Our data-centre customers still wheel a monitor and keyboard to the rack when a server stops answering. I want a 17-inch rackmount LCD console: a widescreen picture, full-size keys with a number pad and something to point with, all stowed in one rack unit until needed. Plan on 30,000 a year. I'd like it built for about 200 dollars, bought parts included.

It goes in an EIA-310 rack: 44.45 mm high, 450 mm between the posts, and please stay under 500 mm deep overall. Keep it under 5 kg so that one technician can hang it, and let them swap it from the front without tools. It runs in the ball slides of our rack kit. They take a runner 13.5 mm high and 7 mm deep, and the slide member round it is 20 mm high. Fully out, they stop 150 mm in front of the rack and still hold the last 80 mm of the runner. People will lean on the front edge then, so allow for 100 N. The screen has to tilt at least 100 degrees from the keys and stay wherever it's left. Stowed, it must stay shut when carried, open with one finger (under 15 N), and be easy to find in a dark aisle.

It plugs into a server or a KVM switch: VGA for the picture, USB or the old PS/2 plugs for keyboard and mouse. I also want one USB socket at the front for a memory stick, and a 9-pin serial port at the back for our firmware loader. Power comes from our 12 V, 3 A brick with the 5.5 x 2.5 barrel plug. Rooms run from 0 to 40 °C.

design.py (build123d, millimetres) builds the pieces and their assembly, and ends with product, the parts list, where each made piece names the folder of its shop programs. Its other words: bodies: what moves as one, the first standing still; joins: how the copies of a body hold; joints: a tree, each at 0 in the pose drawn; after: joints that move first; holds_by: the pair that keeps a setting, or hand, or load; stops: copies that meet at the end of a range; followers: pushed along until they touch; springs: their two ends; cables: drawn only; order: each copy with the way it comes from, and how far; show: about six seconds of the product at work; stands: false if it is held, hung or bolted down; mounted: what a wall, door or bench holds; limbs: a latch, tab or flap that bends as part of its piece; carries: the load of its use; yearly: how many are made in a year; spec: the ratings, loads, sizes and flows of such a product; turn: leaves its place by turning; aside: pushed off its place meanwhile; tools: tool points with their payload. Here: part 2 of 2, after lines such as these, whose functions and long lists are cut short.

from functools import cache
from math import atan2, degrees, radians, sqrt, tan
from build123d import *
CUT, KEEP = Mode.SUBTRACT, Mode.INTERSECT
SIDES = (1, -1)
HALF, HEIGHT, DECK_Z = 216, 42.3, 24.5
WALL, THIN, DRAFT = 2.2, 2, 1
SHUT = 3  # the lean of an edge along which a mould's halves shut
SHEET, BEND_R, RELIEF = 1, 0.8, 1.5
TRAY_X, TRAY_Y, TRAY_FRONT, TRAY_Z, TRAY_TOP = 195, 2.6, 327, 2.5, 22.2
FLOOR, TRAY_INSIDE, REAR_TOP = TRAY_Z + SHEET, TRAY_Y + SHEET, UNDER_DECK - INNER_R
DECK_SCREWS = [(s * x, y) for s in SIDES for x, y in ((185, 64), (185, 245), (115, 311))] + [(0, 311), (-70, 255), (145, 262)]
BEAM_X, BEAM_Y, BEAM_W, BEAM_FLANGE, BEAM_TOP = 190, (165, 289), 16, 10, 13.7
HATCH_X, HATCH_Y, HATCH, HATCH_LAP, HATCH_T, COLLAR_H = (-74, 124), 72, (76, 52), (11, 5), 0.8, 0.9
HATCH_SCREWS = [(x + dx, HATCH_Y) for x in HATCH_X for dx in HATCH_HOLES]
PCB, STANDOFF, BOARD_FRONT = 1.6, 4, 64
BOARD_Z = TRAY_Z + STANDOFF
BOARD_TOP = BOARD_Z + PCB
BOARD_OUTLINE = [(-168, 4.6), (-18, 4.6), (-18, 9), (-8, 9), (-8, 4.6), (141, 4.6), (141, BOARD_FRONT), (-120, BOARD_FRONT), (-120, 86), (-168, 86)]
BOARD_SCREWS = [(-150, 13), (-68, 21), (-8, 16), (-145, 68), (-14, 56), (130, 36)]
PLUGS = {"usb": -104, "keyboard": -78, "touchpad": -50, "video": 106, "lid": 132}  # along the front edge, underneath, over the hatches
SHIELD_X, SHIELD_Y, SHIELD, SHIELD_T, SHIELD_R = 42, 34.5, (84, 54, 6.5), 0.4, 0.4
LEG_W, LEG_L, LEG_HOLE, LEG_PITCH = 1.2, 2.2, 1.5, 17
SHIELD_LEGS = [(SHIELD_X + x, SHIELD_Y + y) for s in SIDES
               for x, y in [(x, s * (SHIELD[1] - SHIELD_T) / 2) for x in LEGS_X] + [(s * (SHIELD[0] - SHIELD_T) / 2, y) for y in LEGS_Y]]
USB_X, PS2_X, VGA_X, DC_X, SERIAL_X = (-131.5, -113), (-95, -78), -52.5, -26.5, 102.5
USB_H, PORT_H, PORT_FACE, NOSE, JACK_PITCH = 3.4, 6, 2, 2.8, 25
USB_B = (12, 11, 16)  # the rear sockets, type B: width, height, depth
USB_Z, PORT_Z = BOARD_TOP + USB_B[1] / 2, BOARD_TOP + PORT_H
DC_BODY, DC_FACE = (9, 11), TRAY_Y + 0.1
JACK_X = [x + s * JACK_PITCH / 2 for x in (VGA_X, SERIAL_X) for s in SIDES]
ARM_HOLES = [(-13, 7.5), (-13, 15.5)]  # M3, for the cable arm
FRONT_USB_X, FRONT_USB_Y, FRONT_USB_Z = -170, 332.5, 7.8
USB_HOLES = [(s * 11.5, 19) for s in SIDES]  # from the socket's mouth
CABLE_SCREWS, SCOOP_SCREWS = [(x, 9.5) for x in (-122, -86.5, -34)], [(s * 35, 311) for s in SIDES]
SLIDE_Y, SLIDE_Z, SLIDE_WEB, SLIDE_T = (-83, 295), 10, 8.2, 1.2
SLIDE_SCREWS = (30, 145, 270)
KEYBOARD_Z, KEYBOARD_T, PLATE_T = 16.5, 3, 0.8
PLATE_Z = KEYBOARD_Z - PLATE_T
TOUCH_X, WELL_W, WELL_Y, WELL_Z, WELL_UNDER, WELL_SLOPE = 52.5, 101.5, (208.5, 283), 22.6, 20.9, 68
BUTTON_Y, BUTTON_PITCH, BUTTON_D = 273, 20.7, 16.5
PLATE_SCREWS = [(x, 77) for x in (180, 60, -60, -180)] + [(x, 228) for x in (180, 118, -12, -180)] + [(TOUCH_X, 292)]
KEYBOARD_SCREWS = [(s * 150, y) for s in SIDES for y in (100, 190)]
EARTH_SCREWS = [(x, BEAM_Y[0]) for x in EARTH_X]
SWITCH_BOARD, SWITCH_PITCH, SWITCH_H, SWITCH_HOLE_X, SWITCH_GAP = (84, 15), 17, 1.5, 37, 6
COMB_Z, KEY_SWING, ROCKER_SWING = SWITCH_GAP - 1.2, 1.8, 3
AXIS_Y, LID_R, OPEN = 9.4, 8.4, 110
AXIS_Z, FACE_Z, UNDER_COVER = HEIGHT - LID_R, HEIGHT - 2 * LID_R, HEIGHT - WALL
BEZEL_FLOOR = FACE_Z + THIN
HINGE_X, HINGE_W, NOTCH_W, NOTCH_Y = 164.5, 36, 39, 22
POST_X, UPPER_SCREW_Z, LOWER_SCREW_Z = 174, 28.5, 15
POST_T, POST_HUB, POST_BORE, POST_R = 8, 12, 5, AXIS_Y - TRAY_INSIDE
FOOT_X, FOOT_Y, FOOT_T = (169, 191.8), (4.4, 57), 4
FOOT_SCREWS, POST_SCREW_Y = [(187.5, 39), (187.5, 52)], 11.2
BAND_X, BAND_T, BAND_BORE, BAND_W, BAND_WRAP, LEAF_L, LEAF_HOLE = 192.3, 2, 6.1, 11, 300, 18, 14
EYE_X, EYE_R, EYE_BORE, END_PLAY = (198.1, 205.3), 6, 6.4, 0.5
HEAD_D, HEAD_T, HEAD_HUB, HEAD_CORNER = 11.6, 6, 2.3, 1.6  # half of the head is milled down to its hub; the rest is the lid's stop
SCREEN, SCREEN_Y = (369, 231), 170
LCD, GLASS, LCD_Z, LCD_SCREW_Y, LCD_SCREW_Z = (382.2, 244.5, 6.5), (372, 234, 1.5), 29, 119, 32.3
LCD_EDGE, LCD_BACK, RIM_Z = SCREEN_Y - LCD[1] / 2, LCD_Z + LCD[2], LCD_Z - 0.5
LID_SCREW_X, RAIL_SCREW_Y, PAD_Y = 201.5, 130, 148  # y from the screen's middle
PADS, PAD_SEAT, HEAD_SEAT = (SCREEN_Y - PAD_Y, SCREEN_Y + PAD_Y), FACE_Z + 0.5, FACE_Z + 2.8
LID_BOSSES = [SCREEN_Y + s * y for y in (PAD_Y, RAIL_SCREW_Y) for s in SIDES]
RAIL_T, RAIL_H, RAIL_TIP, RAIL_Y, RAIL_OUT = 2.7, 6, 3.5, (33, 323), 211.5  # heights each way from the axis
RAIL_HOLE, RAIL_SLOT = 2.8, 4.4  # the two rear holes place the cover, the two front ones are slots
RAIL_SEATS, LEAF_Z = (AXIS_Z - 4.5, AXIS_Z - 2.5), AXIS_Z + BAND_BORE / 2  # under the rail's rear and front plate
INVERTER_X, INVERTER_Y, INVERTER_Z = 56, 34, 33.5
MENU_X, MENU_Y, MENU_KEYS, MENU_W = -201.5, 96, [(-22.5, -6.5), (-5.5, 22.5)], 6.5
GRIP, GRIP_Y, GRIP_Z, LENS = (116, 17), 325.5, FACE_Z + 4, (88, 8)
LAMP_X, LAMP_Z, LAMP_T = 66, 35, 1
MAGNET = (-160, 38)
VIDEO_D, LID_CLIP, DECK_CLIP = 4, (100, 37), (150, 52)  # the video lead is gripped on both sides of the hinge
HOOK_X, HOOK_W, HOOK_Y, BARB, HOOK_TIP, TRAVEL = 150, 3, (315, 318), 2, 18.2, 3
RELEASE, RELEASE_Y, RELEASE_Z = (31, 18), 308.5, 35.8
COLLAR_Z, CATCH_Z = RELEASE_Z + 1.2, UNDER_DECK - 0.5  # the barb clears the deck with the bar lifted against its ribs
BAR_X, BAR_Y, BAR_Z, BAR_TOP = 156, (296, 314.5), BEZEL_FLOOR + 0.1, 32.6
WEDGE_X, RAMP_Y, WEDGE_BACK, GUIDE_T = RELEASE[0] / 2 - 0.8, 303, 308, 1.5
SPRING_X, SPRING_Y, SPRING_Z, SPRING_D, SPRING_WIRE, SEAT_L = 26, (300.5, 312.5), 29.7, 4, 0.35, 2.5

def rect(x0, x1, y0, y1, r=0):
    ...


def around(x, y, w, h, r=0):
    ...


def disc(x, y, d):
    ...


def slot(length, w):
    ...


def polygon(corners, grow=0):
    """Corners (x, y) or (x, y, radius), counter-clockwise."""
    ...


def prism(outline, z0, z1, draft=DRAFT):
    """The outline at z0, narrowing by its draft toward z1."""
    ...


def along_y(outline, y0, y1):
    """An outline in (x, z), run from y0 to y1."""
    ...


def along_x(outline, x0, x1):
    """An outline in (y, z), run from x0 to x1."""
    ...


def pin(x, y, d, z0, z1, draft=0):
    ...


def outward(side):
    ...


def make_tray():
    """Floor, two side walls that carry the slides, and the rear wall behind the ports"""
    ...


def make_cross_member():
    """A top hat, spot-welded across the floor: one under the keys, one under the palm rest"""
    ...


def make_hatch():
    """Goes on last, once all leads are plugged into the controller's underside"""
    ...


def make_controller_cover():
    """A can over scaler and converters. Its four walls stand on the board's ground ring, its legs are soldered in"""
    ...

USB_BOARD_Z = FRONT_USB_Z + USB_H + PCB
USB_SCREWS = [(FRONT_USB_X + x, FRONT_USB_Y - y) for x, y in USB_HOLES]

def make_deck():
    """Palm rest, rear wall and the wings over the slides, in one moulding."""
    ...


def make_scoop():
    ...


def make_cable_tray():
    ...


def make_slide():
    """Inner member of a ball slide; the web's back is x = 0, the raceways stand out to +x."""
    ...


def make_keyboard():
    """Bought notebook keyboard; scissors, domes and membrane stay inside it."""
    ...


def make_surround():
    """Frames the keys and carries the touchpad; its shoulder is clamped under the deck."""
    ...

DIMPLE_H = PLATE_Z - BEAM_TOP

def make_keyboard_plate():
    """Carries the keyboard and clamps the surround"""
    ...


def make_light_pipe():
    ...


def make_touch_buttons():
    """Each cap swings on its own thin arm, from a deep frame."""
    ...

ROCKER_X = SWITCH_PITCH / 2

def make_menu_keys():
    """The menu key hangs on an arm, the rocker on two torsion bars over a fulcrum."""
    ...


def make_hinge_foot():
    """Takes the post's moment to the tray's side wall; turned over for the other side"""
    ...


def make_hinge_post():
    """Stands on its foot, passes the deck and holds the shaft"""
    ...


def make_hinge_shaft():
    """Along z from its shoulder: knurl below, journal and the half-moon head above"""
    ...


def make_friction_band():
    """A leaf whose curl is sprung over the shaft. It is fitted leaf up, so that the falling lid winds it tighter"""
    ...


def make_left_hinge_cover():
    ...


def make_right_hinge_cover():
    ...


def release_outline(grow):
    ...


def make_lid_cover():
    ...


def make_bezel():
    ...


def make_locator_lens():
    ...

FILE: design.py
def rail_body():
    """The rail at +x as it is cast, parted at the hinge axis."""
    inner, outer, band, (rear, front) = LCD[0] / 2, LCD[0] / 2 + RAIL_T, BAND_X - BAND_W / 2, RAIL_Y
    ledge, clear, plate_end = AXIS_Y + HEAD_HUB + HEAD_CORNER, AXIS_Y + EYE_R + 0.3, LCD_EDGE - 1
    plate = polygon([(band, clear), (EYE_X[0], clear), (EYE_X[0], ledge), (RAIL_OUT, ledge), (RAIL_OUT, plate_end, 6), (band, plate_end, 1)])
    with BuildSketch() as frame:
        add(rect(BAND_X - 3, RAIL_OUT - 3, clear + 0.5, PADS[0] + 7.5, 1))
        add(disc(LID_SCREW_X, PADS[0], 8), mode=CUT)
    with BuildSketch() as side:
        add(polygon([(y, AXIS_Z + z) for y, z in ((clear, -RAIL_H), (100, -RAIL_H), (front, -RAIL_TIP), (front, RAIL_TIP),
                                                  (100, RAIL_H), (rear + 3, RAIL_H), (rear, BAND_BORE / 2), (clear, BAND_BORE / 2))]))
    with BuildSketch() as eye:
        add([disc(AXIS_Y, AXIS_Z, 2 * EYE_R), rect(AXIS_Y, PADS[0] - 4.2, RAIL_SEATS[0], AXIS_Z + EYE_R - 1)])
    with BuildPart() as rail:
        for s in SIDES:
            add(along_x(side.sketch, inner, outer) & prism(rect(inner, outer, clear, front), AXIS_Z, AXIS_Z + s * RAIL_H, 0.6))
            add(along_x(eye.sketch, *EYE_X) & prism(rect(*EYE_X, 0, PADS[0] - 4.2), AXIS_Z, AXIS_Z + s * (EYE_R + 1)))
        add([prism(plate, AXIS_Z, RAIL_SEATS[0]), prism(frame.sketch, AXIS_Z, LEAF_Z, 0)])
        add(prism(rect(inner, LID_SCREW_X + 4.5, SCREEN_Y + RAIL_SCREW_Y - 4.5, front, 1), AXIS_Z, RAIL_SEATS[1]))
        for y in LID_BOSSES:
            hole = Rot(0, 0, 90) * slot(RAIL_SLOT, RAIL_HOLE) if y > SCREEN_Y else disc(0, 0, RAIL_HOLE)
            add(Pos(LID_SCREW_X, y) * prism(hole, AXIS_Z - RAIL_H, AXIS_Z, 0), mode=CUT)
    return rail.part


def make_right_rail():
    """Carries LCD, cover and friction band. Its eye runs on the shaft, and its ledge meets the shaft's head"""
    inner = LCD[0] / 2
    with BuildPart() as rail:
        add(rail_body())
        add(along_x(disc(AXIS_Y, AXIS_Z, EYE_BORE), *EYE_X), mode=CUT)
        add(pin(BAND_X, AXIS_Y + LEAF_HOLE, 2.5, AXIS_Z - RAIL_H, LEAF_Z), mode=CUT)
        add([along_x(disc(SCREEN_Y + s * LCD_SCREW_Y, LCD_SCREW_Z, 2.2), inner, inner + RAIL_T) for s in SIDES], mode=CUT)
    return rail.part


def make_left_rail():
    return make_right_rail().mirror(Plane.YZ)


def make_latch_bar():
    """A wide channel on the bezel. The button's wedges push it back, two springs beside them push its hooks under the deck."""
    rear, front = BAR_Y
    catch, tip, window_end = CATCH_Z, HOOK_Y[1] + BARB, WEDGE_BACK + GUIDE_T + TRAVEL + 0.2
    hook = polygon([(HOOK_Y[0], BAR_Z), (HOOK_Y[0], HOOK_TIP), (HOOK_Y[0] + 2, HOOK_TIP), (tip, catch - 0.6), (tip, catch),
                    (HOOK_Y[1] + 0.1, catch), (HOOK_Y[1], BAR_Z)])
    ramp = polygon([(RAMP_Y, BAR_TOP), (RAMP_Y + 4, BAR_TOP - 4), (RAMP_Y + 4, BAR_Z), (front, BAR_Z), (front, BAR_TOP)])
    half = [(BAR_X, rear), (BAR_X, HOOK_Y[1]), (2 * HOOK_X - BAR_X, HOOK_Y[1]), (2 * HOOK_X - BAR_X - 12, front)]
    outline = half + [(-x, y) for x, y in half[::-1]]
    with BuildSketch() as pockets:
        add(polygon(outline, -THIN))
        add([around(s * x, RAMP_Y, w, 40) for s in SIDES for x, w in ((WEDGE_X, 3.4), (SPRING_X, 8.6))], mode=CUT)
    with BuildPart() as bar:
        add(prism(polygon(outline), BAR_Z, BAR_TOP))
        add([prism(pocket, BAR_TOP, BAR_Z + THIN) for pocket in pockets.faces()], mode=CUT)
        for s in SIDES:
            add(prism(rect(s * SPRING_X - 2.45, s * SPRING_X + 2.45, SPRING_Y[0] - SEAT_L - 0.3, SPRING_Y[1] + 0.03), BAR_TOP, BAR_Z, 0.6), mode=CUT)
            add(along_x(ramp, -HALF, HALF) & prism(rect(s * WEDGE_X - 1.8, s * WEDGE_X + 1.8, rear, window_end), BAR_TOP, BAR_Z, 0.6), mode=CUT)
            add(along_x(hook, -HALF, HALF) & prism(rect(s * HOOK_X - HOOK_W / 2, s * HOOK_X + HOOK_W / 2, HOOK_Y[0], tip + 1), BAR_Z, HOOK_TIP, SHUT))
    return bar.part


def release_body():
    with BuildPart() as body:
        add(prism(release_outline(0), RELEASE_Z, HEIGHT))
        fillet(body.edges().group_by(Axis.Z)[-1], 0.5)
    return body.part


def make_release_button():
    toe, y, roof = BEZEL_FLOOR + TRAVEL, RAMP_Y, HEIGHT - 1.8
    wedge = polygon([(y - 0.4, RELEASE_Z), (y - 0.4, BAR_TOP + 0.4), (y + BAR_TOP - toe, toe), (WEDGE_BACK, toe), (WEDGE_BACK, RELEASE_Z)])
    with BuildPart() as button:
        add(release_body())
        # ears under the cover's collar, and a wedge of 45 degrees under each end wall
        add(prism(around(0, RELEASE_Y, RELEASE[0] + 3.4, 10), RELEASE_Z, COLLAR_Z, 0))
        add(prism(around(0, RELEASE_Y, RELEASE[0] - 3.2, RELEASE[1] - 3.2, 1.2), RELEASE_Z, roof), mode=CUT)
        fillet(button.faces().filter_by(Plane.XY).sort_by(Axis.Z)[-2].edges(), 0.9)
        add([along_x(wedge, -HALF, HALF) & prism(rect(s * WEDGE_X - 0.8, s * WEDGE_X + 0.8, y - 0.4, WEDGE_BACK), RELEASE_Z, toe, 0.6) for s in SIDES])
    return button.part


# ---------------------------------------------------------------- bare boards
def board(outline, holes, d, t=PCB, legs=()):
    with BuildPart() as p:
        with BuildSketch():
            add(outline)
            add([disc(x, y, d) for x, y in holes] + list(legs), mode=CUT)
        extrude(amount=t)
    return p.part


SWITCH_HOLES = [(s * SWITCH_HOLE_X, 0) for s in SIDES]
LAMP_BOARD, LAMP_HOLES = (2 * LAMP_X + 8, 11), [(s * LAMP_X, 0) for s in SIDES]
USB_BOARD, USB_LEGS = (-16, 16, 3, 30), [(s * 6.57, 10.3, 2.3) for s in SIDES]
DSUB_LEG_Y, DIN_LEG_Y, DC_LEG_Y = TRAY_INSIDE + 5.34, 4.7, DC_FACE + 13.7
SWITCH_PLUG, LAMP_PLUG, USB_PLUG = 27, 53, 26  # how far each board's header lies from its origin


def make_controller_board():
    legs = [disc(x, DSUB_LEG_Y, 3.2) for x in JACK_X] + [disc(x + s * 6.02, PORT_FACE + 10.3, 2.3) for x in USB_X for s in SIDES]
    legs += [disc(x, TRAY_INSIDE + DIN_LEG_Y, 2.2) for x in PS2_X] + [disc(x, y, LEG_HOLE) for x, y in SHIELD_LEGS]
    legs += [around(DC_X + x, DC_LEG_Y + y, w, h, 0.45) for x, y, w, h in ((0, 0, 3, 1), (0, -6, 3, 1), (4.7, -3, 1, 3))]
    return board(polygon([(*c, 1) for c in BOARD_OUTLINE]), BOARD_SCREWS, 3.2, legs=legs)


def make_switch_board():
    return board(around(0, 0, *SWITCH_BOARD), SWITCH_HOLES, 2.4)


def make_locator_board():
    return board(around(0, 0, *LAMP_BOARD), LAMP_HOLES, 2.4, LAMP_T)


def make_usb_board():
    return board(rect(*USB_BOARD), USB_HOLES, 2.4, legs=[disc(*leg) for leg in USB_LEGS])


# ---------------------------------------------------------------- bought parts; sockets face -y and stand on z = 0, without their solder pins
def make_usb_socket():
    """USB type A: mouth 12.5 x 5.1, with flared lips."""
    with BuildPart() as socket:
        add([along_y(around(0, USB_H, 13.2, 5.8, 0.5), 0, 14), along_y(around(0, USB_H, 14.4, 6.8, 1), 0, 0.3)])
        add(prism(rect(-6, 6, 4, 14), 0, 1, 0))
        add(along_y(around(0, USB_H, 12.5, 5.1) - around(0, USB_H + 1, 11.1, 1.8), 0, 9), mode=CUT)
    return socket.part


def make_usb_b_socket():
    """USB type B: mouth 8.5 x 7.8, with its upper corners cut off."""
    width, height, depth = USB_B
    mouth = polygon([(-4.25, 1.6), (4.25, 1.6), (4.25, 7.8), (2.65, 9.4), (-2.65, 9.4), (-4.25, 7.8)])
    with BuildPart() as socket:
        add(along_y(around(0, height / 2, width, height), 0, depth))
        add(along_y(mouth - around(0, height / 2, 5.6, 3.2), 0, 9), mode=CUT)
    return socket.part


def make_ps2_socket():
    """Mini-DIN 6, for a plug of 9.5."""
    with BuildPart() as socket:
        add(prism(rect(-7, 7, NOSE, NOSE + 12.5), 0, 12.5, 0))
        add(along_y(disc(0, PORT_H, 10.6), 0, NOSE))
        holes = [disc(s * x, PORT_H + z, 1) for s in SIDES for x, z in ((1.3, -2), (2.6, 0), (2, 2))]
        add([along_y(h, 0, 7) for h in holes + [around(0, PORT_H + 1, 1.4, 2.4), disc(0, PORT_H, 9.6) - disc(0, PORT_H, 8)]], mode=CUT)
    return socket.part


def make_dc_socket():
    """For a barrel plug 5.5 x 2.5."""
    with BuildPart() as socket:
        add(along_y(around(0, DC_BODY[1] / 2, *DC_BODY), 0, 14.5))
        add(along_y(disc(0, PORT_H, 6) - disc(0, PORT_H, 2.5), 0, 10), mode=CUT)
    return socket.part


def d_shape(grow):
    """The nose of a D-sub socket of shell size E: 16.3 x 7.9, flanks at 10 degrees."""
    return polygon([(x, PORT_H + z, 2.4) for x, z in ((-7.25, -3.95), (7.25, -3.95), (8.65, 3.95), (-8.65, 3.95))], grow)

def make_dsub_shell():
    with BuildPart() as shell:
        add([along_y(around(0, PORT_H, 30.8, 12.5, 1), 0, 0.8), along_y(d_shape(0), -6, 0)])
        add([along_y(h, -6, 1) for h in [d_shape(-0.5)] + [disc(s * JACK_PITCH / 2, PORT_H, 3.1) for s in SIDES]], mode=CUT)
    return shell.part


def make_dsub_insert(contacts):
    with BuildPart() as insert:
        add([prism(rect(-15.4, 15.4, 0.8, 10.5), 0, 12.2, 0), along_y(d_shape(-0.5), -6, 0.8)])
        add([along_y(disc(x, PORT_H + z, 1.1), -6, -1) for x, z in contacts], mode=CUT)
        add([along_y(disc(s * JACK_PITCH / 2, PORT_H, 2.84), 0.8, 7) for s in SIDES], mode=CUT)
    return insert.part


def make_vga_insert():
    return make_dsub_insert([((i - 2) * 2.29 + shift, z) for shift, z in ((0.3, 1.98), (-0.85, 0), (0.3, -1.98)) for i in range(5)])


def make_serial_insert():
    return make_dsub_insert([((i - (n - 1) / 2) * 2.77, z) for n, z in ((5, 1.42), (4, -1.42)) for i in range(n)])


def make_jack_screw():
    """4-40 UNC, hexagon 4.75."""
    with BuildPart() as screw:
        with BuildSketch():
            RegularPolygon(4.75 / 2, 6, major_radius=False)
        extrude(amount=4.8)
        add(pin(0, 0, 2.84, -6, 0))
        add(pin(0, 0, 2.84, 1, 4.8), mode=CUT)
    return screw.part


def make_lcd_glass():
    return prism(around(0, 0, *GLASS[:2]), 0, GLASS[2], 0)


def make_lcd():
    """The module's frame and backlight, with its tapped side holes"""
    with BuildPart() as lcd:
        add(prism(around(0, 0, *LCD[:2]), 0, LCD[2], 0))
        add(prism(around(0, 0, GLASS[0] + 3, GLASS[1] + 3), 0, GLASS[2], 0), mode=CUT)
        holes = [along_x(disc(t * LCD_SCREW_Y, LCD_SCREW_Z - LCD_Z, 2), s * (LCD[0] / 2 - 3), s * HALF) for s in SIDES for t in SIDES]
        add(holes, mode=CUT)
    return lcd.part


def make_inverter():
    with BuildPart() as inverter:
        add(board(around(0, 0, 2 * INVERTER_X + 8, 14), [(s * INVERTER_X, 0) for s in SIDES], 2.4, 1))
        add(prism(around(0, 0, 100, 14), 1, 6.5, 0))
    return inverter.part


def make_touchpad():
    return prism(around(0, 0, 78, 40, 2), -2, 0, 0)


def make_spring():
    length = SPRING_Y[1] - SPRING_Y[0]
    return pin(0, 0, SPRING_D, 0, length) - pin(0, 0, SPRING_D - 2 * SPRING_WIRE, 0, length)

def make_screw(d, length, head_d, head_h, cross=True, point=0):
    """Pan, wafer or button head on z = 0, shank toward -z."""
    with BuildPart() as screw:
        add(pin(0, 0, head_d, 0, head_h))
        fillet(screw.edges().sort_by(Axis.Z)[-1], head_h / 2)
        add(pin(0, 0, d, point - length, 0))
        if point:
            add(pin(0, 0, d, point - length, -length, 26))
        with BuildSketch(Plane.XY.offset(head_h)):
            if cross:
                Rectangle(d, d / 4)
                Rectangle(d / 4, d)
            else:
                RegularPolygon(0.36 * d, 6)
        extrude(amount=-0.6 * head_h, mode=CUT)
    return screw.part


def make_countersunk_screw():
    return pin(0, 0, 6.7, 0, -1.85, 45) + pin(0, 0, 3, -5, 0)


def make_sleeve(bore, *steps):
    """Inserts, standoffs and clinch nuts: (diameter, z0, z1) for each step."""
    with BuildPart() as sleeve:
        add([pin(0, 0, d, z0, z1) for d, z0, z1 in steps])
        add(pin(0, 0, bore, -10, 10), mode=CUT)
    return sleeve.part


# ---------------------------------------------------------------- places
DOWN, REARWARD = Rot(180, 0, 0), Rot(90, 0, 0)
TOUCH_PLACE = Pos(TOUCH_X, BUTTON_Y, WELL_UNDER - SWITCH_GAP)
MENU_PLACE = Pos(MENU_X, MENU_Y, BEZEL_FLOOR + SWITCH_GAP) * Rot(0, 0, 90) * DOWN
USB_PLACE = Pos(FRONT_USB_X, FRONT_USB_Y, USB_BOARD_Z) * DOWN
LOWER_SCREW_Y = (LOWER_SCREW_Z - 2.8) * tan(radians(DRAFT))
UPPER_SCREW_Y = TRAY_INSIDE - WALL - 0.13


if __name__ == "__main__":
    slide, foot, post, shaft, band = make_slide(), make_hinge_foot(), make_hinge_post(), make_hinge_shaft(), make_friction_band()
    usb, ps2, shell, jack, switches, spring = make_usb_socket(), make_ps2_socket(), make_dsub_shell(), make_jack_screw(), make_switch_board(), make_spring()
    m2x3, m2x5, m2x6 = (make_screw(2, length, 4, 1.6) for length in (3, 5, 6))
    m25x6, m25x10, m3x5, m3x8 = make_screw(2.5, 6, 5, 2.1), make_screw(2.5, 10, 5, 2.1), make_screw(3, 5, 5.6, 2.4), make_screw(3, 8, 5.6, 2.4)
    m4x5, m4x12, low = make_screw(4, 5, 7.6, 2.2, False), make_screw(4, 12, 7.6, 2.2, False), make_screw(2.5, 8, 5, 0.9)
    tap22, tap22x9, sunk = make_screw(2.2, 6.5, 4.2, 1.8, point=1.8), make_screw(2.2, 9.5, 4.2, 1.8, point=1.8), make_countersunk_screw()
    insert, standoff = make_sleeve(2.5, (3.5, -5, 0)), make_sleeve(3, (4.2, 0, STANDOFF))
    nut3, nut4 = make_sleeve(3, (4.2, -0.9, 0), (6.3, 0, 1.5)), make_sleeve(4, (5.4, -0.9, 0), (7.9, 0, 2))
    pad, member, hatch, usb_b = pin(0, 0, 7, 0, -1.5, 20), make_cross_member(), make_hatch(), make_usb_b_socket()
    assembly = Compound(children=[
        Location() * make_tray(),  # Tray-1
        *[Pos(0, y, 0) * member for y in BEAM_Y],  # Cross member
        *[Pos(x, HATCH_Y, TRAY_Z - HATCH_T) * hatch for x in HATCH_X],  # Hatch
        Location() * make_deck(),  # Deck-1
        Location() * make_scoop(),  # Scoop-1
        Location() * make_cable_tray(),  # Cable tray-1
        *[Pos(s * TRAY_X, 0, SLIDE_Z) * Rot(0, 90 - s * 90, 0) * slide for s in SIDES],  # Slide member
        Pos(SHIELD_X, SHIELD_Y, BOARD_TOP) * make_controller_cover(),  # Controller cover-1
        Pos(0, 0, BOARD_Z) * make_controller_board(),  # Controller board-1
        *[Pos(x, PORT_FACE, BOARD_TOP) * usb_b for x in USB_X],  # USB socket
        Pos(PS2_X[0], TRAY_INSIDE - NOSE, BOARD_TOP) * ps2,  # Keyboard socket-1
        Pos(PS2_X[1], TRAY_INSIDE - NOSE, BOARD_TOP) * ps2,  # Mouse socket-1
        Pos(DC_X, DC_FACE, BOARD_TOP) * make_dc_socket(),  # DC socket-1
        Pos(VGA_X, TRAY_INSIDE, BOARD_TOP) * shell,  # VGA shell-1
        Pos(VGA_X, TRAY_INSIDE, BOARD_TOP) * make_vga_insert(),  # VGA socket-1
        Pos(SERIAL_X, TRAY_INSIDE, BOARD_TOP) * shell,  # Serial shell-1
        Pos(SERIAL_X, TRAY_INSIDE, BOARD_TOP) * make_serial_insert(),  # Serial socket-1
        *[Pos(x, TRAY_Y, PORT_Z) * REARWARD * jack for x in JACK_X],  # Jack screw
        USB_PLACE * make_usb_board(),  # USB board-1
        USB_PLACE * Pos(0, 0, PCB) * usb,  # Front USB socket-1
        Location() * make_surround(),  # Surround-1
        Location() * make_keyboard(),  # Keyboard-1
        Location() * make_keyboard_plate(),  # Keyboard plate-1
        Location() * make_light_pipe(),  # Light pipe-1
        Pos(TOUCH_X, BUTTON_Y - 39, WELL_UNDER) * make_touchpad(),  # Touchpad-1
        TOUCH_PLACE * make_touch_buttons(),  # Touch buttons-1
        MENU_PLACE * make_menu_keys(),  # Menu keys-1
        *[place * Pos(0, 0, -PCB) * switches for place in (TOUCH_PLACE, MENU_PLACE)],  # Switch board
        *[Pos(0, 0, FLOOR + FOOT_T * (s < 0)) * Rot(0, 90 - s * 90, 0) * foot for s in SIDES],  # Hinge foot
        *[Pos(s * POST_X, AXIS_Y, AXIS_Z) * post for s in SIDES],  # Hinge post
        *[Pos(s * (POST_X + POST_HUB / 2), AXIS_Y, AXIS_Z) * Rot(OPEN + 90 + s * 90, 0, 0) * outward(s) * shaft for s in SIDES],  # Hinge shaft
        *[Pos(s * BAND_X, AXIS_Y, AXIS_Z) * Rot(0, 180, 0) * band for s in SIDES],  # Friction band
        Pos(-HINGE_X, AXIS_Y, AXIS_Z) * make_left_hinge_cover(),  # Left hinge cover-1
        Pos(HINGE_X, AXIS_Y, AXIS_Z) * make_right_hinge_cover(),  # Right hinge cover-1
        Location() * make_lid_cover(),  # Lid cover-1
        Location() * make_bezel(),  # Bezel-1
        Pos(0, SCREEN_Y, LCD_Z) * make_lcd(),  # LCD-1
        Pos(0, SCREEN_Y, LCD_Z) * make_lcd_glass(),  # LCD glass-1
        Location() * make_left_rail(),  # Left rail-1
        Location() * make_right_rail(),  # Right rail-1
        Pos(0, INVERTER_Y, INVERTER_Z - 1) * make_inverter(),  # Inverter-1
        Location() * make_locator_lens(),  # Locator lens-1
        Pos(0, GRIP_Y, LAMP_Z + LAMP_T) * Rot(0, 180, 0) * make_locator_board(),  # Locator board-1
        Pos(*MAGNET, BEZEL_FLOOR) * pin(0, 0, 10, 0, 6),  # Magnet-1
        Location() * make_latch_bar(),  # Latch bar-1
        Location() * make_release_button(),  # Release button-1
        *[Pos(s * SPRING_X, SPRING_Y[1], SPRING_Z) * REARWARD * spring for s in SIDES],  # Latch spring
        *[Pos(s * LID_SCREW_X, y, PAD_SEAT) * pad for s in SIDES for y in PADS],  # Pad
        *[Pos(s * LID_SCREW_X, y, AXIS_Z) * DOWN * insert for s in SIDES for y in LID_BOSSES],  # Insert
        *[Pos(x, y, FLOOR) * DOWN * insert for x, y in DECK_SCREWS],  # Deck insert
        *[Pos(x, y, TRAY_Z) * standoff for x, y in BOARD_SCREWS],  # Standoff
        *[Pos(s * (TRAY_X - SHEET), y, SLIDE_Z) * outward(-s) * nut4 for s in SIDES for y in SLIDE_SCREWS],  # Clinch nut
        *[Pos(x, y, FLOOR) * nut3 for x, y in CABLE_SCREWS + SCOOP_SCREWS],  # Tab nut
        *[Pos(x, TRAY_INSIDE, z) * Rot(-90, 0, 0) * nut3 for x, z in ARM_HOLES],  # Arm nut
        *[Pos(s * (TRAY_X + SLIDE_T), y, SLIDE_Z) * outward(s) * m4x5 for s in SIDES for y in SLIDE_SCREWS],  # Slide screw
        *[Pos(x, y, BOARD_TOP) * m3x5 for x, y in BOARD_SCREWS],  # Board screw
        *[Pos(x, y, TRAY_Z - HATCH_T) * DOWN * low for x, y in HATCH_SCREWS],  # Hatch screw
        *[Pos(x, y, BEAM_TOP - SHEET) * DOWN * m2x6 for x, y in EARTH_SCREWS],  # Earth screw
        *[Pos(x, y, TRAY_Z) * DOWN * m25x6 for x, y in DECK_SCREWS],  # Deck screw
        *[Pos(x, y, 0) * DOWN * sunk for x, y in CABLE_SCREWS + SCOOP_SCREWS],  # Tab screw
        *[Pos(x, y, PLATE_Z) * DOWN * tap22 for x, y in PLATE_SCREWS],  # Plate screw
        *[Pos(x, y, PLATE_Z) * DOWN * m2x3 for x, y in KEYBOARD_SCREWS],  # Keyboard screw
        *[Pos(x, y, USB_BOARD_Z - PCB) * DOWN * tap22x9 for x, y in USB_SCREWS],  # USB screw
        *[place * Pos(x, y, -PCB) * DOWN * tap22 for place in (TOUCH_PLACE, MENU_PLACE) for x, y in SWITCH_HOLES],  # Switch screw
        *[Pos(x, GRIP_Y, LAMP_Z + LAMP_T) * tap22 for x, _ in LAMP_HOLES],  # Locator screw
        *[Pos(s * INVERTER_X, INVERTER_Y, INVERTER_Z - 1) * DOWN * tap22 for s in SIDES],  # Inverter screw
        *[Pos(s * (LCD[0] / 2 + RAIL_T), SCREEN_Y + t * LCD_SCREW_Y, LCD_SCREW_Z) * outward(s) * m2x5 for s in SIDES for t in SIDES],  # LCD screw
        *[Pos(s * BAND_X, AXIS_Y + LEAF_HOLE, LEAF_Z + BAND_T) * low for s in SIDES],  # Band screw
        *[Pos(s * LID_SCREW_X, SCREEN_Y + t * RAIL_SCREW_Y, RAIL_SEATS[t > 0]) * DOWN * low for s in SIDES for t in SIDES],  # Rail screw
        *[Pos(s * LID_SCREW_X, y, HEAD_SEAT) * DOWN * m25x10 for s in SIDES for y in PADS],  # Bezel screw
        *[Pos(s * x, y, TRAY_Z) * DOWN * m4x5 for s in SIDES for x, y in FOOT_SCREWS],  # Foot screw
        *[Pos(s * POST_X, POST_SCREW_Y, TRAY_Z) * DOWN * m4x12 for s in SIDES],  # Post screw
        *[Pos(s * POST_X, LOWER_SCREW_Y, LOWER_SCREW_Z) * REARWARD * m3x8 for s in SIDES],  # Rear screw
        *[Pos(s * POST_X, UPPER_SCREW_Y, UPPER_SCREW_Z) * REARWARD * m3x8 for s in SIDES],  # Hinge cover screw
    ])


# ---------------------------------------------------------------- product
def made(folder, material, finish, **more):
    return {"folder": folder, "material": material, "finish": finish, **more}


def bought(name, material, finish, grams, **more):
    return {"bought": name, "material": material, "finish": finish, "grams": grams, **more}


def thread(d, pitch, start, end, male=False):
    return {"male": male, "d": d, "pitch": pitch, "from": start, "to": end}


def copies(name, count):
    return [f"{name}-{i + 1}" for i in range(count)]


def put(names, way, travel=30):
    return {"put": names if isinstance(names, list) else [names], "from": way, "travel": travel}


def each_side(name, count, travel=30):
    """The first half of the copies comes from +x, the rest from -x."""
    names = copies(name, count)
    return [put(names[:count // 2], [1, 0, 0], travel), put(names[count // 2:], [-1, 0, 0], travel)]


def limb(name, of, place, box, root, axis, swing):
    """A key that bends on its arm; root and axis are given in the piece, which stands at place."""
    line = Axis(root, axis).located(place)
    return {"name": name, "of": of, "box": box, "at": line.position, "axis": line.direction, "range": swing, "after": {"release": TRAVEL, "lid": OPEN}}


def harness(d, *points):
    """A hidden lead through (body, x, y, z)."""
    at = [Vector(p[1:]) for p in points]
    ways = [(at[min(i + 1, len(at) - 1)] - a).normalized() + (a - at[max(i - 1, 0)]).normalized() if 0 < i < len(at) - 1
            else at[max(i, 1)] - at[max(i, 1) - 1] for i, a in enumerate(at)]
    return {"d": d, "finish": "black rubber", "through": [[p[0], p[1:], way.normalized()] for p, way in zip(points, ways)]}


def from_controller(plug):
    """Out of a header under the board's front edge, over the hatch."""
    return [("base", PLUGS[plug], BOARD_FRONT - 3, BOARD_Z - 1.5), ("base", PLUGS[plug], BOARD_FRONT + 8, BOARD_Z - 1)]


def to_lid(plug, lane, dy, dz=0):
    """From the hatch up through the deck, then along the hinge axis into the lid."""
    (x, y), axis = DECK_CLIP, AXIS_Y + dy
    return [*from_controller(plug), ("base", PLUGS[plug] + 10, 88, 8), ("base", x + lane, 76, 10), ("base", x + lane, y + 6, 16), ("base", x + lane, y - 6, 16),
            ("base", 157, axis + 2, 17), ("base", 157, axis, 28), ("base", 150, axis, AXIS_Z + dz), ("lid", 139, axis, AXIS_Z + dz)]


def round_hinge(side):
    """Inside the lid, over a side rail and into the room beside it."""
    return [("lid", side * x, y, z) for x, y, z in ((135, 28, 38), (180, 31, 38.5), (204, 31, 38.5), (209, 40, 38), (207, 60, 38))]


def over_members(x, count):
    """Between the cross members and the keyboard plate."""
    return [("base", x, y + s * 14, BEAM_TOP + DIMPLE_H / 2) for y in BEAM_Y[:count] for s in (-1, -0.5, 0.5, 1)]


ABOVE, BELOW, BEHIND = [0, 0, 1], [0, 0, -1], [0, -1, 0]
CASE, DARK, BLACK, SILVER = "PC-ABS V0", "#2e3038 plastic", "#1c1c1e plastic", "#c4c6ca paint"
JACK_THREADS = [thread(2.84, 0.635, [s * JACK_PITCH / 2, 0.8, PORT_H], [s * JACK_PITCH / 2, 7, PORT_H]) for s in SIDES]
PANEL = "17 inch TFT LCD module 1440 x 900, LVDS, 3.3 V 1.5 W, with its lamp"
VGA, SERIAL = "D-sub DE-15 socket, right angle", "D-sub DE-9 socket, right angle"
PORTS = ["USB socket-1", "USB socket-2", "Keyboard socket-1", "Mouse socket-1", "DC socket-1", "VGA socket-1", "Serial socket-1"]
LID = ["Lid cover-1", "Bezel-1", "LCD-1", "LCD glass-1", "Inverter-1", "Menu keys-1", "Switch board-2", "Switch screw-3", "Switch screw-4", "Locator lens-1",
       "Locator board-1", "Magnet-1", *copies("Friction band", 2), "Left rail-1", "Right rail-1", *copies("Latch spring", 2), *copies("Pad", 4),
       *copies("Insert", 8), *copies("Locator screw", 2), *copies("Inverter screw", 2), *copies("LCD screw", 4),
       *copies("Band screw", 2), *copies("Rail screw", 4), *copies("Bezel screw", 4)]

product = {
    "name": "17-inch rackmount LCD console",
    "yearly": 30000,
    "pieces": {
        "Tray": made("tray", "steel DC01", "blackened steel"),  # zinc with a black passivate
        "Cross member": made("cross_member", "steel DC01", "blackened steel"),
        "Hatch": made("hatch", "galvanised steel DX51D", "zinc steel"),
        "Controller cover": made("controller_cover", "steel DC01", "nickel steel"),
        "Keyboard plate": made("keyboard_plate", "galvanised steel DX51D", "zinc steel"),
        "Slide member": made("slide", "high-strength steel 700 MPa", "zinc steel"),
        "Deck": made("deck", CASE, DARK),
        "Scoop": made("scoop", CASE, SILVER),
        "Cable tray": made("cable_tray", "PC V0", BLACK),
        "Surround": made("surround", CASE, BLACK),
        "Light pipe": made("light_pipe", "PC", "clear"),
        "Touch buttons": made("touch_buttons", CASE, DARK),
        "Menu keys": made("menu_keys", CASE, BLACK),
        "Left rail": made("left_rail", "zinc", "zinc"),
        "Right rail": made("right_rail", "zinc", "zinc"),
        "Hinge foot": made("hinge_foot", "structural steel S355", "zinc steel"),
        "Hinge post": made("hinge_post", "zinc", "zinc"),
        "Hinge shaft": made("hinge_shaft", "case-hardening steel 16MnCr5", "steel"),
        "Friction band": made("friction_band", "steel C45", "blackened steel"),

        "Left hinge cover": made("left_hinge_cover", CASE, SILVER),
        "Right hinge cover": made("right_hinge_cover", CASE, SILVER),
        "Lid cover": made("lid_cover", CASE, SILVER),
        "Bezel": made("bezel", CASE, DARK),
        "Locator lens": made("locator_lens", "PC", "clear"),
        "Latch bar": made("latch_bar", "acetal (POM)", BLACK),
        "Release button": made("release_button", CASE, SILVER),
        "Latch spring": made("latch_spring", "stainless steel 304", "stainless steel"),
        "Controller board": made("controller_board", "FR4", "green plastic"),
        "Switch board": made("switch_board", "FR4", "green plastic"),
        "Locator board": made("locator_board", "FR4", "green plastic"),
        "USB board": made("usb_board", "FR4", "green plastic"),
        "LCD": bought(PANEL, "stainless steel 304", "stainless steel", 450,
                      threads=[thread(2, 0.4, [s * LCD[0] / 2, t * LCD_SCREW_Y, LCD_SCREW_Z - LCD_Z], [s * (LCD[0] / 2 - 3), t * LCD_SCREW_Y, LCD_SCREW_Z - LCD_Z])
                               for s in SIDES for t in SIDES]),
        "LCD glass": bought(PANEL, "glass", "#101214 plastic", 300),
        "Inverter": bought("sleeved backlight inverter 12 V 7 W", "FR4", "white plastic", 15),
        "Keyboard": bought("notebook keyboard, 101 scissor keys, matrix 8 x 18", "ABS", "#2a2928 plastic", 200,
                           threads=[thread(2, 0.4, [x, y, KEYBOARD_Z], [x, y, KEYBOARD_Z + 2.8]) for x, y in KEYBOARD_SCREWS + EARTH_SCREWS]),
        "Touchpad": bought("capacitive touchpad module, PS/2, 5 V 0.02 W", "FR4", "green plastic", 10),
        "USB socket": bought("USB type B socket, right angle", "steel", "nickel steel", 4),
        "Front USB socket": bought("USB type A socket, right angle", "steel", "nickel steel", 2),
        "Keyboard socket": bought("mini-DIN 6 socket, purple", "PBT-GF30", "#7a62c8 plastic", 4),
        "Mouse socket": bought("mini-DIN 6 socket, green", "PBT-GF30", "#1f9a78 plastic", 4),
        "DC socket": bought("DC barrel socket 5.5 x 2.5, 5 A", "PBT-GF30", BLACK, 2),
        "VGA socket": bought(VGA, "PBT-GF30", "#1f3fc0 plastic", 6, threads=JACK_THREADS),
        "VGA shell": bought(VGA, "steel", "nickel steel", 3),
        "Serial socket": bought(SERIAL, "PBT-GF30", BLACK, 6, threads=JACK_THREADS),
        "Serial shell": bought(SERIAL, "steel", "nickel steel", 3),
        "Jack screw": bought("D-sub jack screw 4-40 x 6", "steel", "nickel steel", 1, threads=[thread(2.84, 0.635, [0, 0, 0], [0, 0, -6], True)]),
        "Magnet": {"bought": "MAGNET 10x6"},
        "Pad": {"bought": "FOOT 7x1.5"},
        "Insert": {"bought": "INSERT M2.5x5"},
        "Standoff": {"bought": "STANDOFF M3x4"},
        "Clinch nut": {"bought": "CLINCH M4"},
        "Deck insert": {"bought": "INSERT M2.5x5"},
        "Deck screw": {"bought": "ISO7045 M2.5x6"},
        "Tab screw": {"bought": "ISO10642 M3x5"},
        "Bezel screw": {"bought": "ISO7045 M2.5x10"},
        **{f"{name} screw": {"bought": "ISO7045 M3x8"} for name in ("Rear", "Hinge cover")},
        "Board screw": {"bought": "ISO7045 M3x5"},
        "Keyboard screw": {"bought": "ISO7045 M2x3"},

        "LCD screw": {"bought": "ISO7045 M2x5"},
        "Earth screw": {"bought": "ISO7045 M2x6"},
        "USB screw": {"bought": "TAPPING 2.2x9.5"},
        "Post screw": {"bought": "ISO7380 M4x12"},
        **{f"{name} screw": {"bought": "ISO7380 M4x5"} for name in ("Slide", "Foot")},
        **{f"{name} screw": bought("wafer head screw M2.5x8, cross recess", "steel", "blackened steel", 0.4, threads=[thread(2.5, 0.45, [0, 0, 0], [0, 0, -8], True)])
           for name in ("Band", "Rail", "Hatch")},
        **{f"{name} nut": {"bought": "CLINCH M3"} for name in ("Tab", "Arm")},
        **{f"{name} screw": {"bought": "TAPPING 2.2x6.5"} for name in ("Plate", "Switch", "Locator", "Inverter")},
    },
    "bodies": {"base": ["Tray-1"], "lid": LID, "latch": ["Latch bar-1"], "button": ["Release button-1"]},
    "joins": [
        *[[name, "Tray-1", "press"] for name in copies("Standoff", 6) + copies("Clinch nut", 6) + copies("Tab nut", 5) + copies("Arm nut", 2)],
        *[[name, "Tray-1", "weld"] for name in copies("Cross member", 2)],
        *[[name, "Controller board-1", "solder"] for name in PORTS + ["Controller cover-1"]],
        *[[name, "Lid cover-1", "press"] for name in copies("Insert", 8)],
        *[[name, "Deck-1", "press"] for name in copies("Deck insert", 9)],
        *[[name, "Bezel-1", "glue"] for name in copies("Pad", 4) + ["Magnet-1", "Locator lens-1"]],  # the pads are self-adhesive
        *[[f"Hinge shaft-{i}", f"Hinge post-{i}", "press"] for i in (1, 2)],
        ["Front USB socket-1", "USB board-1", "solder"], ["Touchpad-1", "Surround-1", "glue"], ["Light pipe-1", "Surround-1", "glue"],
        ["Bezel-1", "Lid cover-1", "snap"],
    ],
    "joints": [
        {"name": "lid", "type": "hinge", "on": "base", "moves": "lid", "at": [0, AXIS_Y, AXIS_Z], "axis": [1, 0, 0], "range": [0, OPEN],
         "after": {"release": TRAVEL}, "holds_by": ["Friction band-1", "Hinge shaft-1"]},
        {"name": "release", "type": "slide", "on": "lid", "moves": "button", "at": [0, RELEASE_Y, HEIGHT], "axis": BELOW, "range": [0, TRAVEL]},
        {"name": "latch", "type": "slide", "on": "lid", "moves": "latch", "at": [0, RAMP_Y, SPRING_Z], "axis": BEHIND, "range": [0, TRAVEL]},
    ],
    "limbs": [
        *[limb(f"{name} click", "Touch buttons-1", TOUCH_PLACE, [[x - 10, -14, 0], [x + 10, 9, 10]], (x, -14, COMB_Z), (-1, 0, 0), [0, KEY_SWING])
          for name, x in (("left", BUTTON_PITCH), ("middle", 0), ("right", -BUTTON_PITCH))],
        limb("menu", "Menu keys-1", MENU_PLACE, [[-31, -4, 0], [-6, 4, 10]], (-31, 0, COMB_Z), (0, 1, 0), [0, KEY_SWING]),
        limb("rocker", "Menu keys-1", MENU_PLACE, [[-6, -4, 0], [23, 4, 10]], (ROCKER_X, 0, COMB_Z), (0, 1, 0), [-ROCKER_SWING, ROCKER_SWING]),
    ],
    "followers": [{"joint": "latch", "between": ["Latch bar-1", "Release button-1"], "toward": -1}],
    "stops": [
        {"joint": "lid", "at": 0, "between": ["Pad-2", "Deck-1"]},
        {"joint": "lid", "at": OPEN, "between": ["Right rail-1", "Hinge shaft-1"]},
        {"joint": "release", "at": 0, "between": ["Release button-1", "Lid cover-1"]},
        {"joint": "release", "at": TRAVEL, "between": ["Release button-1", "Bezel-1"]},
    ],
    "springs": [{"copy": f"Latch spring-{i + 1}", "from": ["lid", [s * SPRING_X, SPRING_Y[0], SPRING_Z]], "to": ["latch", [s * SPRING_X, SPRING_Y[1], SPRING_Z]]}
                for i, s in enumerate(SIDES)],
    "cables": [
        harness(VIDEO_D, *to_lid("video", 0, -1.2), ("lid", 112, 13, 33.5), *[("lid", LID_CLIP[0], y, LCD_SCREW_Z) for y in (LID_CLIP[1] - 7, LID_CLIP[1] + 5, LCD_EDGE)]),
        harness(2, *to_lid("lid", 6, 1.9, -0.8), ("lid", 100, 16, 37), ("lid", INVERTER_X - 6, INVERTER_Y - 5, 35)),
        harness(2, ("lid", 6 - INVERTER_X, INVERTER_Y + 5, 35), ("lid", -62, 44, 34), ("lid", -70, LCD_EDGE, LCD_SCREW_Z)),
        harness(1.6, *to_lid("lid", 8, 1.9, 1), ("lid", 100, 16, 38.5), ("lid", -100, 18, 38), *round_hinge(-1),
                ("lid", MENU_X, MENU_Y - SWITCH_PLUG, BEZEL_FLOOR + SWITCH_GAP + PCB)),
        *[harness(0.8, *to_lid("lid", 10 + core, 0.5, 2.4 * core), ("lid", 132, 16, 37), *round_hinge(1), ("lid", 209, 310, 38), ("lid", 206, 326, 38),
                  *[("lid", x, GRIP_Y + core, 39) for x in (195, 185, 72, 62)], ("lid", LAMP_PLUG, GRIP_Y + core, LAMP_Z + LAMP_T)) for core in (-1, 1)],
        harness(1.5, *from_controller("keyboard"), ("base", PLUGS["keyboard"], 88, 9), ("base", PLUGS["keyboard"], 92, KEYBOARD_Z)),
        harness(1.5, *from_controller("touchpad"), ("base", -30, 100, 9), *over_members(45, 1), ("base", 45, 236, 10), ("base", 45, 250, 12), ("base", 45, 251, WELL_UNDER - 2)),
        *[harness(1, *from_controller("touchpad"), ("base", core - 40, 100, 9), *over_members(10 + core, 1), ("base", core + 20, 250, 8),
                  ("base", core + TOUCH_X - SWITCH_PLUG, BUTTON_Y, WELL_UNDER - SWITCH_GAP - PCB)) for core in (-1, 1)],
        harness(1.8, *from_controller("usb"), ("base", -125, 105, 9), *over_members(-165, 2), ("base", FRONT_USB_X, FRONT_USB_Y - USB_PLUG, USB_BOARD_Z)),
    ],
    "order": [
        {"group": "controller", "steps": [{"put": ["Controller board-1"]}, put(PORTS[:5] + ["Controller cover-1"], ABOVE),
                                          put(["VGA socket-1", "VGA shell-1"], ABOVE), put(["Serial socket-1", "Serial shell-1"], ABOVE)]},
        {"group": "front port", "steps": [{"put": ["USB board-1"]}, put("Front USB socket-1", BELOW)]},
        {"group": "palm rest", "steps": [
            {"put": ["Deck-1"]}, put(copies("Deck insert", 9), BELOW), put("Surround-1", BELOW),
            put(["Light pipe-1", "Touchpad-1", "Touch buttons-1"], BELOW),
            put("Switch board-1", BELOW), put(copies("Switch screw", 2), BELOW), put("Keyboard-1", BELOW), put("Keyboard plate-1", BELOW),
            put(copies("Plate screw", 9) + copies("Keyboard screw", 4), BELOW), {"put": ["@front port"], "path": [[0, -2.5, 0], [0, 0, -30]]}, put(copies("USB screw", 2), BELOW)]},
        {"group": "chassis", "steps": [
            {"put": ["Tray-1"]}, put(copies("Cross member", 2), ABOVE),
            put(copies("Standoff", 6), BELOW), put(copies("Tab nut", 5), ABOVE), put(copies("Arm nut", 2), [0, 1, 0], 10),
            put(copies("Clinch nut", 6)[:3], [-1, 0, 0], 10), put(copies("Clinch nut", 6)[3:], [1, 0, 0], 10),
            *each_side("Slide member", 2), *each_side("Slide screw", 6),
            *[{"put": [f"Hinge foot-{i + 1}"], "path": [[-s * 3, 0, 0], [0, 0, 30]]} for i, s in enumerate(SIDES)], put(copies("Foot screw", 4), BELOW),
            {"put": ["@controller"], "path": [[0, 8, 0], [0, 0, 30]]}, put(copies("Jack screw", 4), BEHIND), put(copies("Board screw", 6), ABOVE),
            # the deck's rear wall is hooked over the serial socket, then its front is lowered
            {"put": ["@palm rest"], "turn": {"at": [0, TRAY_Y, 0], "axis": [1, 0, 0], "angle": 6}, "path": [[0, -5.5, 0], [0, 0, 50]]},
            put(copies("Deck screw", 9) + copies("Earth screw", 2), BELOW), put("Scoop-1", BELOW), put("Cable tray-1", BEHIND, 50), put(copies("Tab screw", 5), BELOW)]},
        # each hinge is pressed together by itself, in a jig that holds the flats of the shaft's head at the stop angle to the post
        *[{"group": f"{hand} hinge", "steps": [
            {"put": [f"{hand} rail-1"]}, put(f"Friction band-{i}", ABOVE), put(f"Hinge shaft-{i}", [s, 0, 0], 55), put(f"Band screw-{i}", ABOVE),
            put(f"Hinge post-{i}", [-s, 0, 0])]} for i, s, hand in ((1, 1, "Right"), (2, -1, "Left"))],
        {"group": "panel", "steps": [
            {"put": ["LCD-1", "LCD glass-1"]}, put("@Right hinge", [1, 0, 0]), put("@Left hinge", [-1, 0, 0]), *each_side("LCD screw", 4)]},
        {"group": "bezel", "steps": [
            {"put": ["Bezel-1"]}, put(["Locator lens-1", "Magnet-1", "Menu keys-1"], ABOVE), put(["Locator board-1", "Switch board-2"], ABOVE),
            put(copies("Locator screw", 2) + copies("Switch screw", 4)[2:], ABOVE),
            {"put": ["Latch bar-1"], "path": [[0, -2, 0], [0, 0, 30]]}, put(copies("Latch spring", 2), ABOVE)]},
        {"put": ["Lid cover-1"]}, put(copies("Insert", 8) + ["Release button-1", "Inverter-1"], BELOW), put(copies("Inverter screw", 2), BELOW),
        put("@panel", BELOW, 50), put(copies("Rail screw", 4), BELOW),
        put("@bezel", BELOW, 50), put(copies("Bezel screw", 4), BELOW), put(copies("Pad", 4), BELOW),
        # the lid's leads go down through the deck ahead of the post; all five leads are then plugged in through the hatches
        {**put("@chassis", BELOW, 50), "aside": {"Latch bar-1": [0, -TRAVEL, 0]}},
        put(copies("Post screw", 2), BELOW), put(["Left hinge cover-1", "Right hinge cover-1"], ABOVE),
        put(copies("Rear screw", 2) + copies("Hinge cover screw", 2), BEHIND), put(copies("Hatch", 2), BELOW), put(copies("Hatch screw", 4), BELOW),
    ],
    "show": [{"move": {"release": TRAVEL}, "seconds": 0.5}, {"move": {"lid": OPEN}, "seconds": 1.8}, {"move": {"release": 0}, "seconds": 0.3},
             {"light": True, "seconds": 1.2}, {"move": {"release": TRAVEL}, "seconds": 0.3}, {"move": {"lid": 0}, "seconds": 1.6},
             {"move": {"release": 0}, "seconds": 0.3}],
    "carries": [{"on": ["Deck-1"], "newtons": 100}],
    "stands": False, "mounted": copies("Slide member", 2),
    "spec": {"size": [432, None, HEIGHT], "grams": 4540, "volts": 12, "watts": 33,
             "mates": [["Keyboard socket-1", "mini-DIN 6"], ["VGA shell-1", "DE-15"], ["Serial shell-1", "DE-9"]],
             "swap": {"pull": [0, 1, 0], "grip": "Lid cover-1", "tools": False}},
}
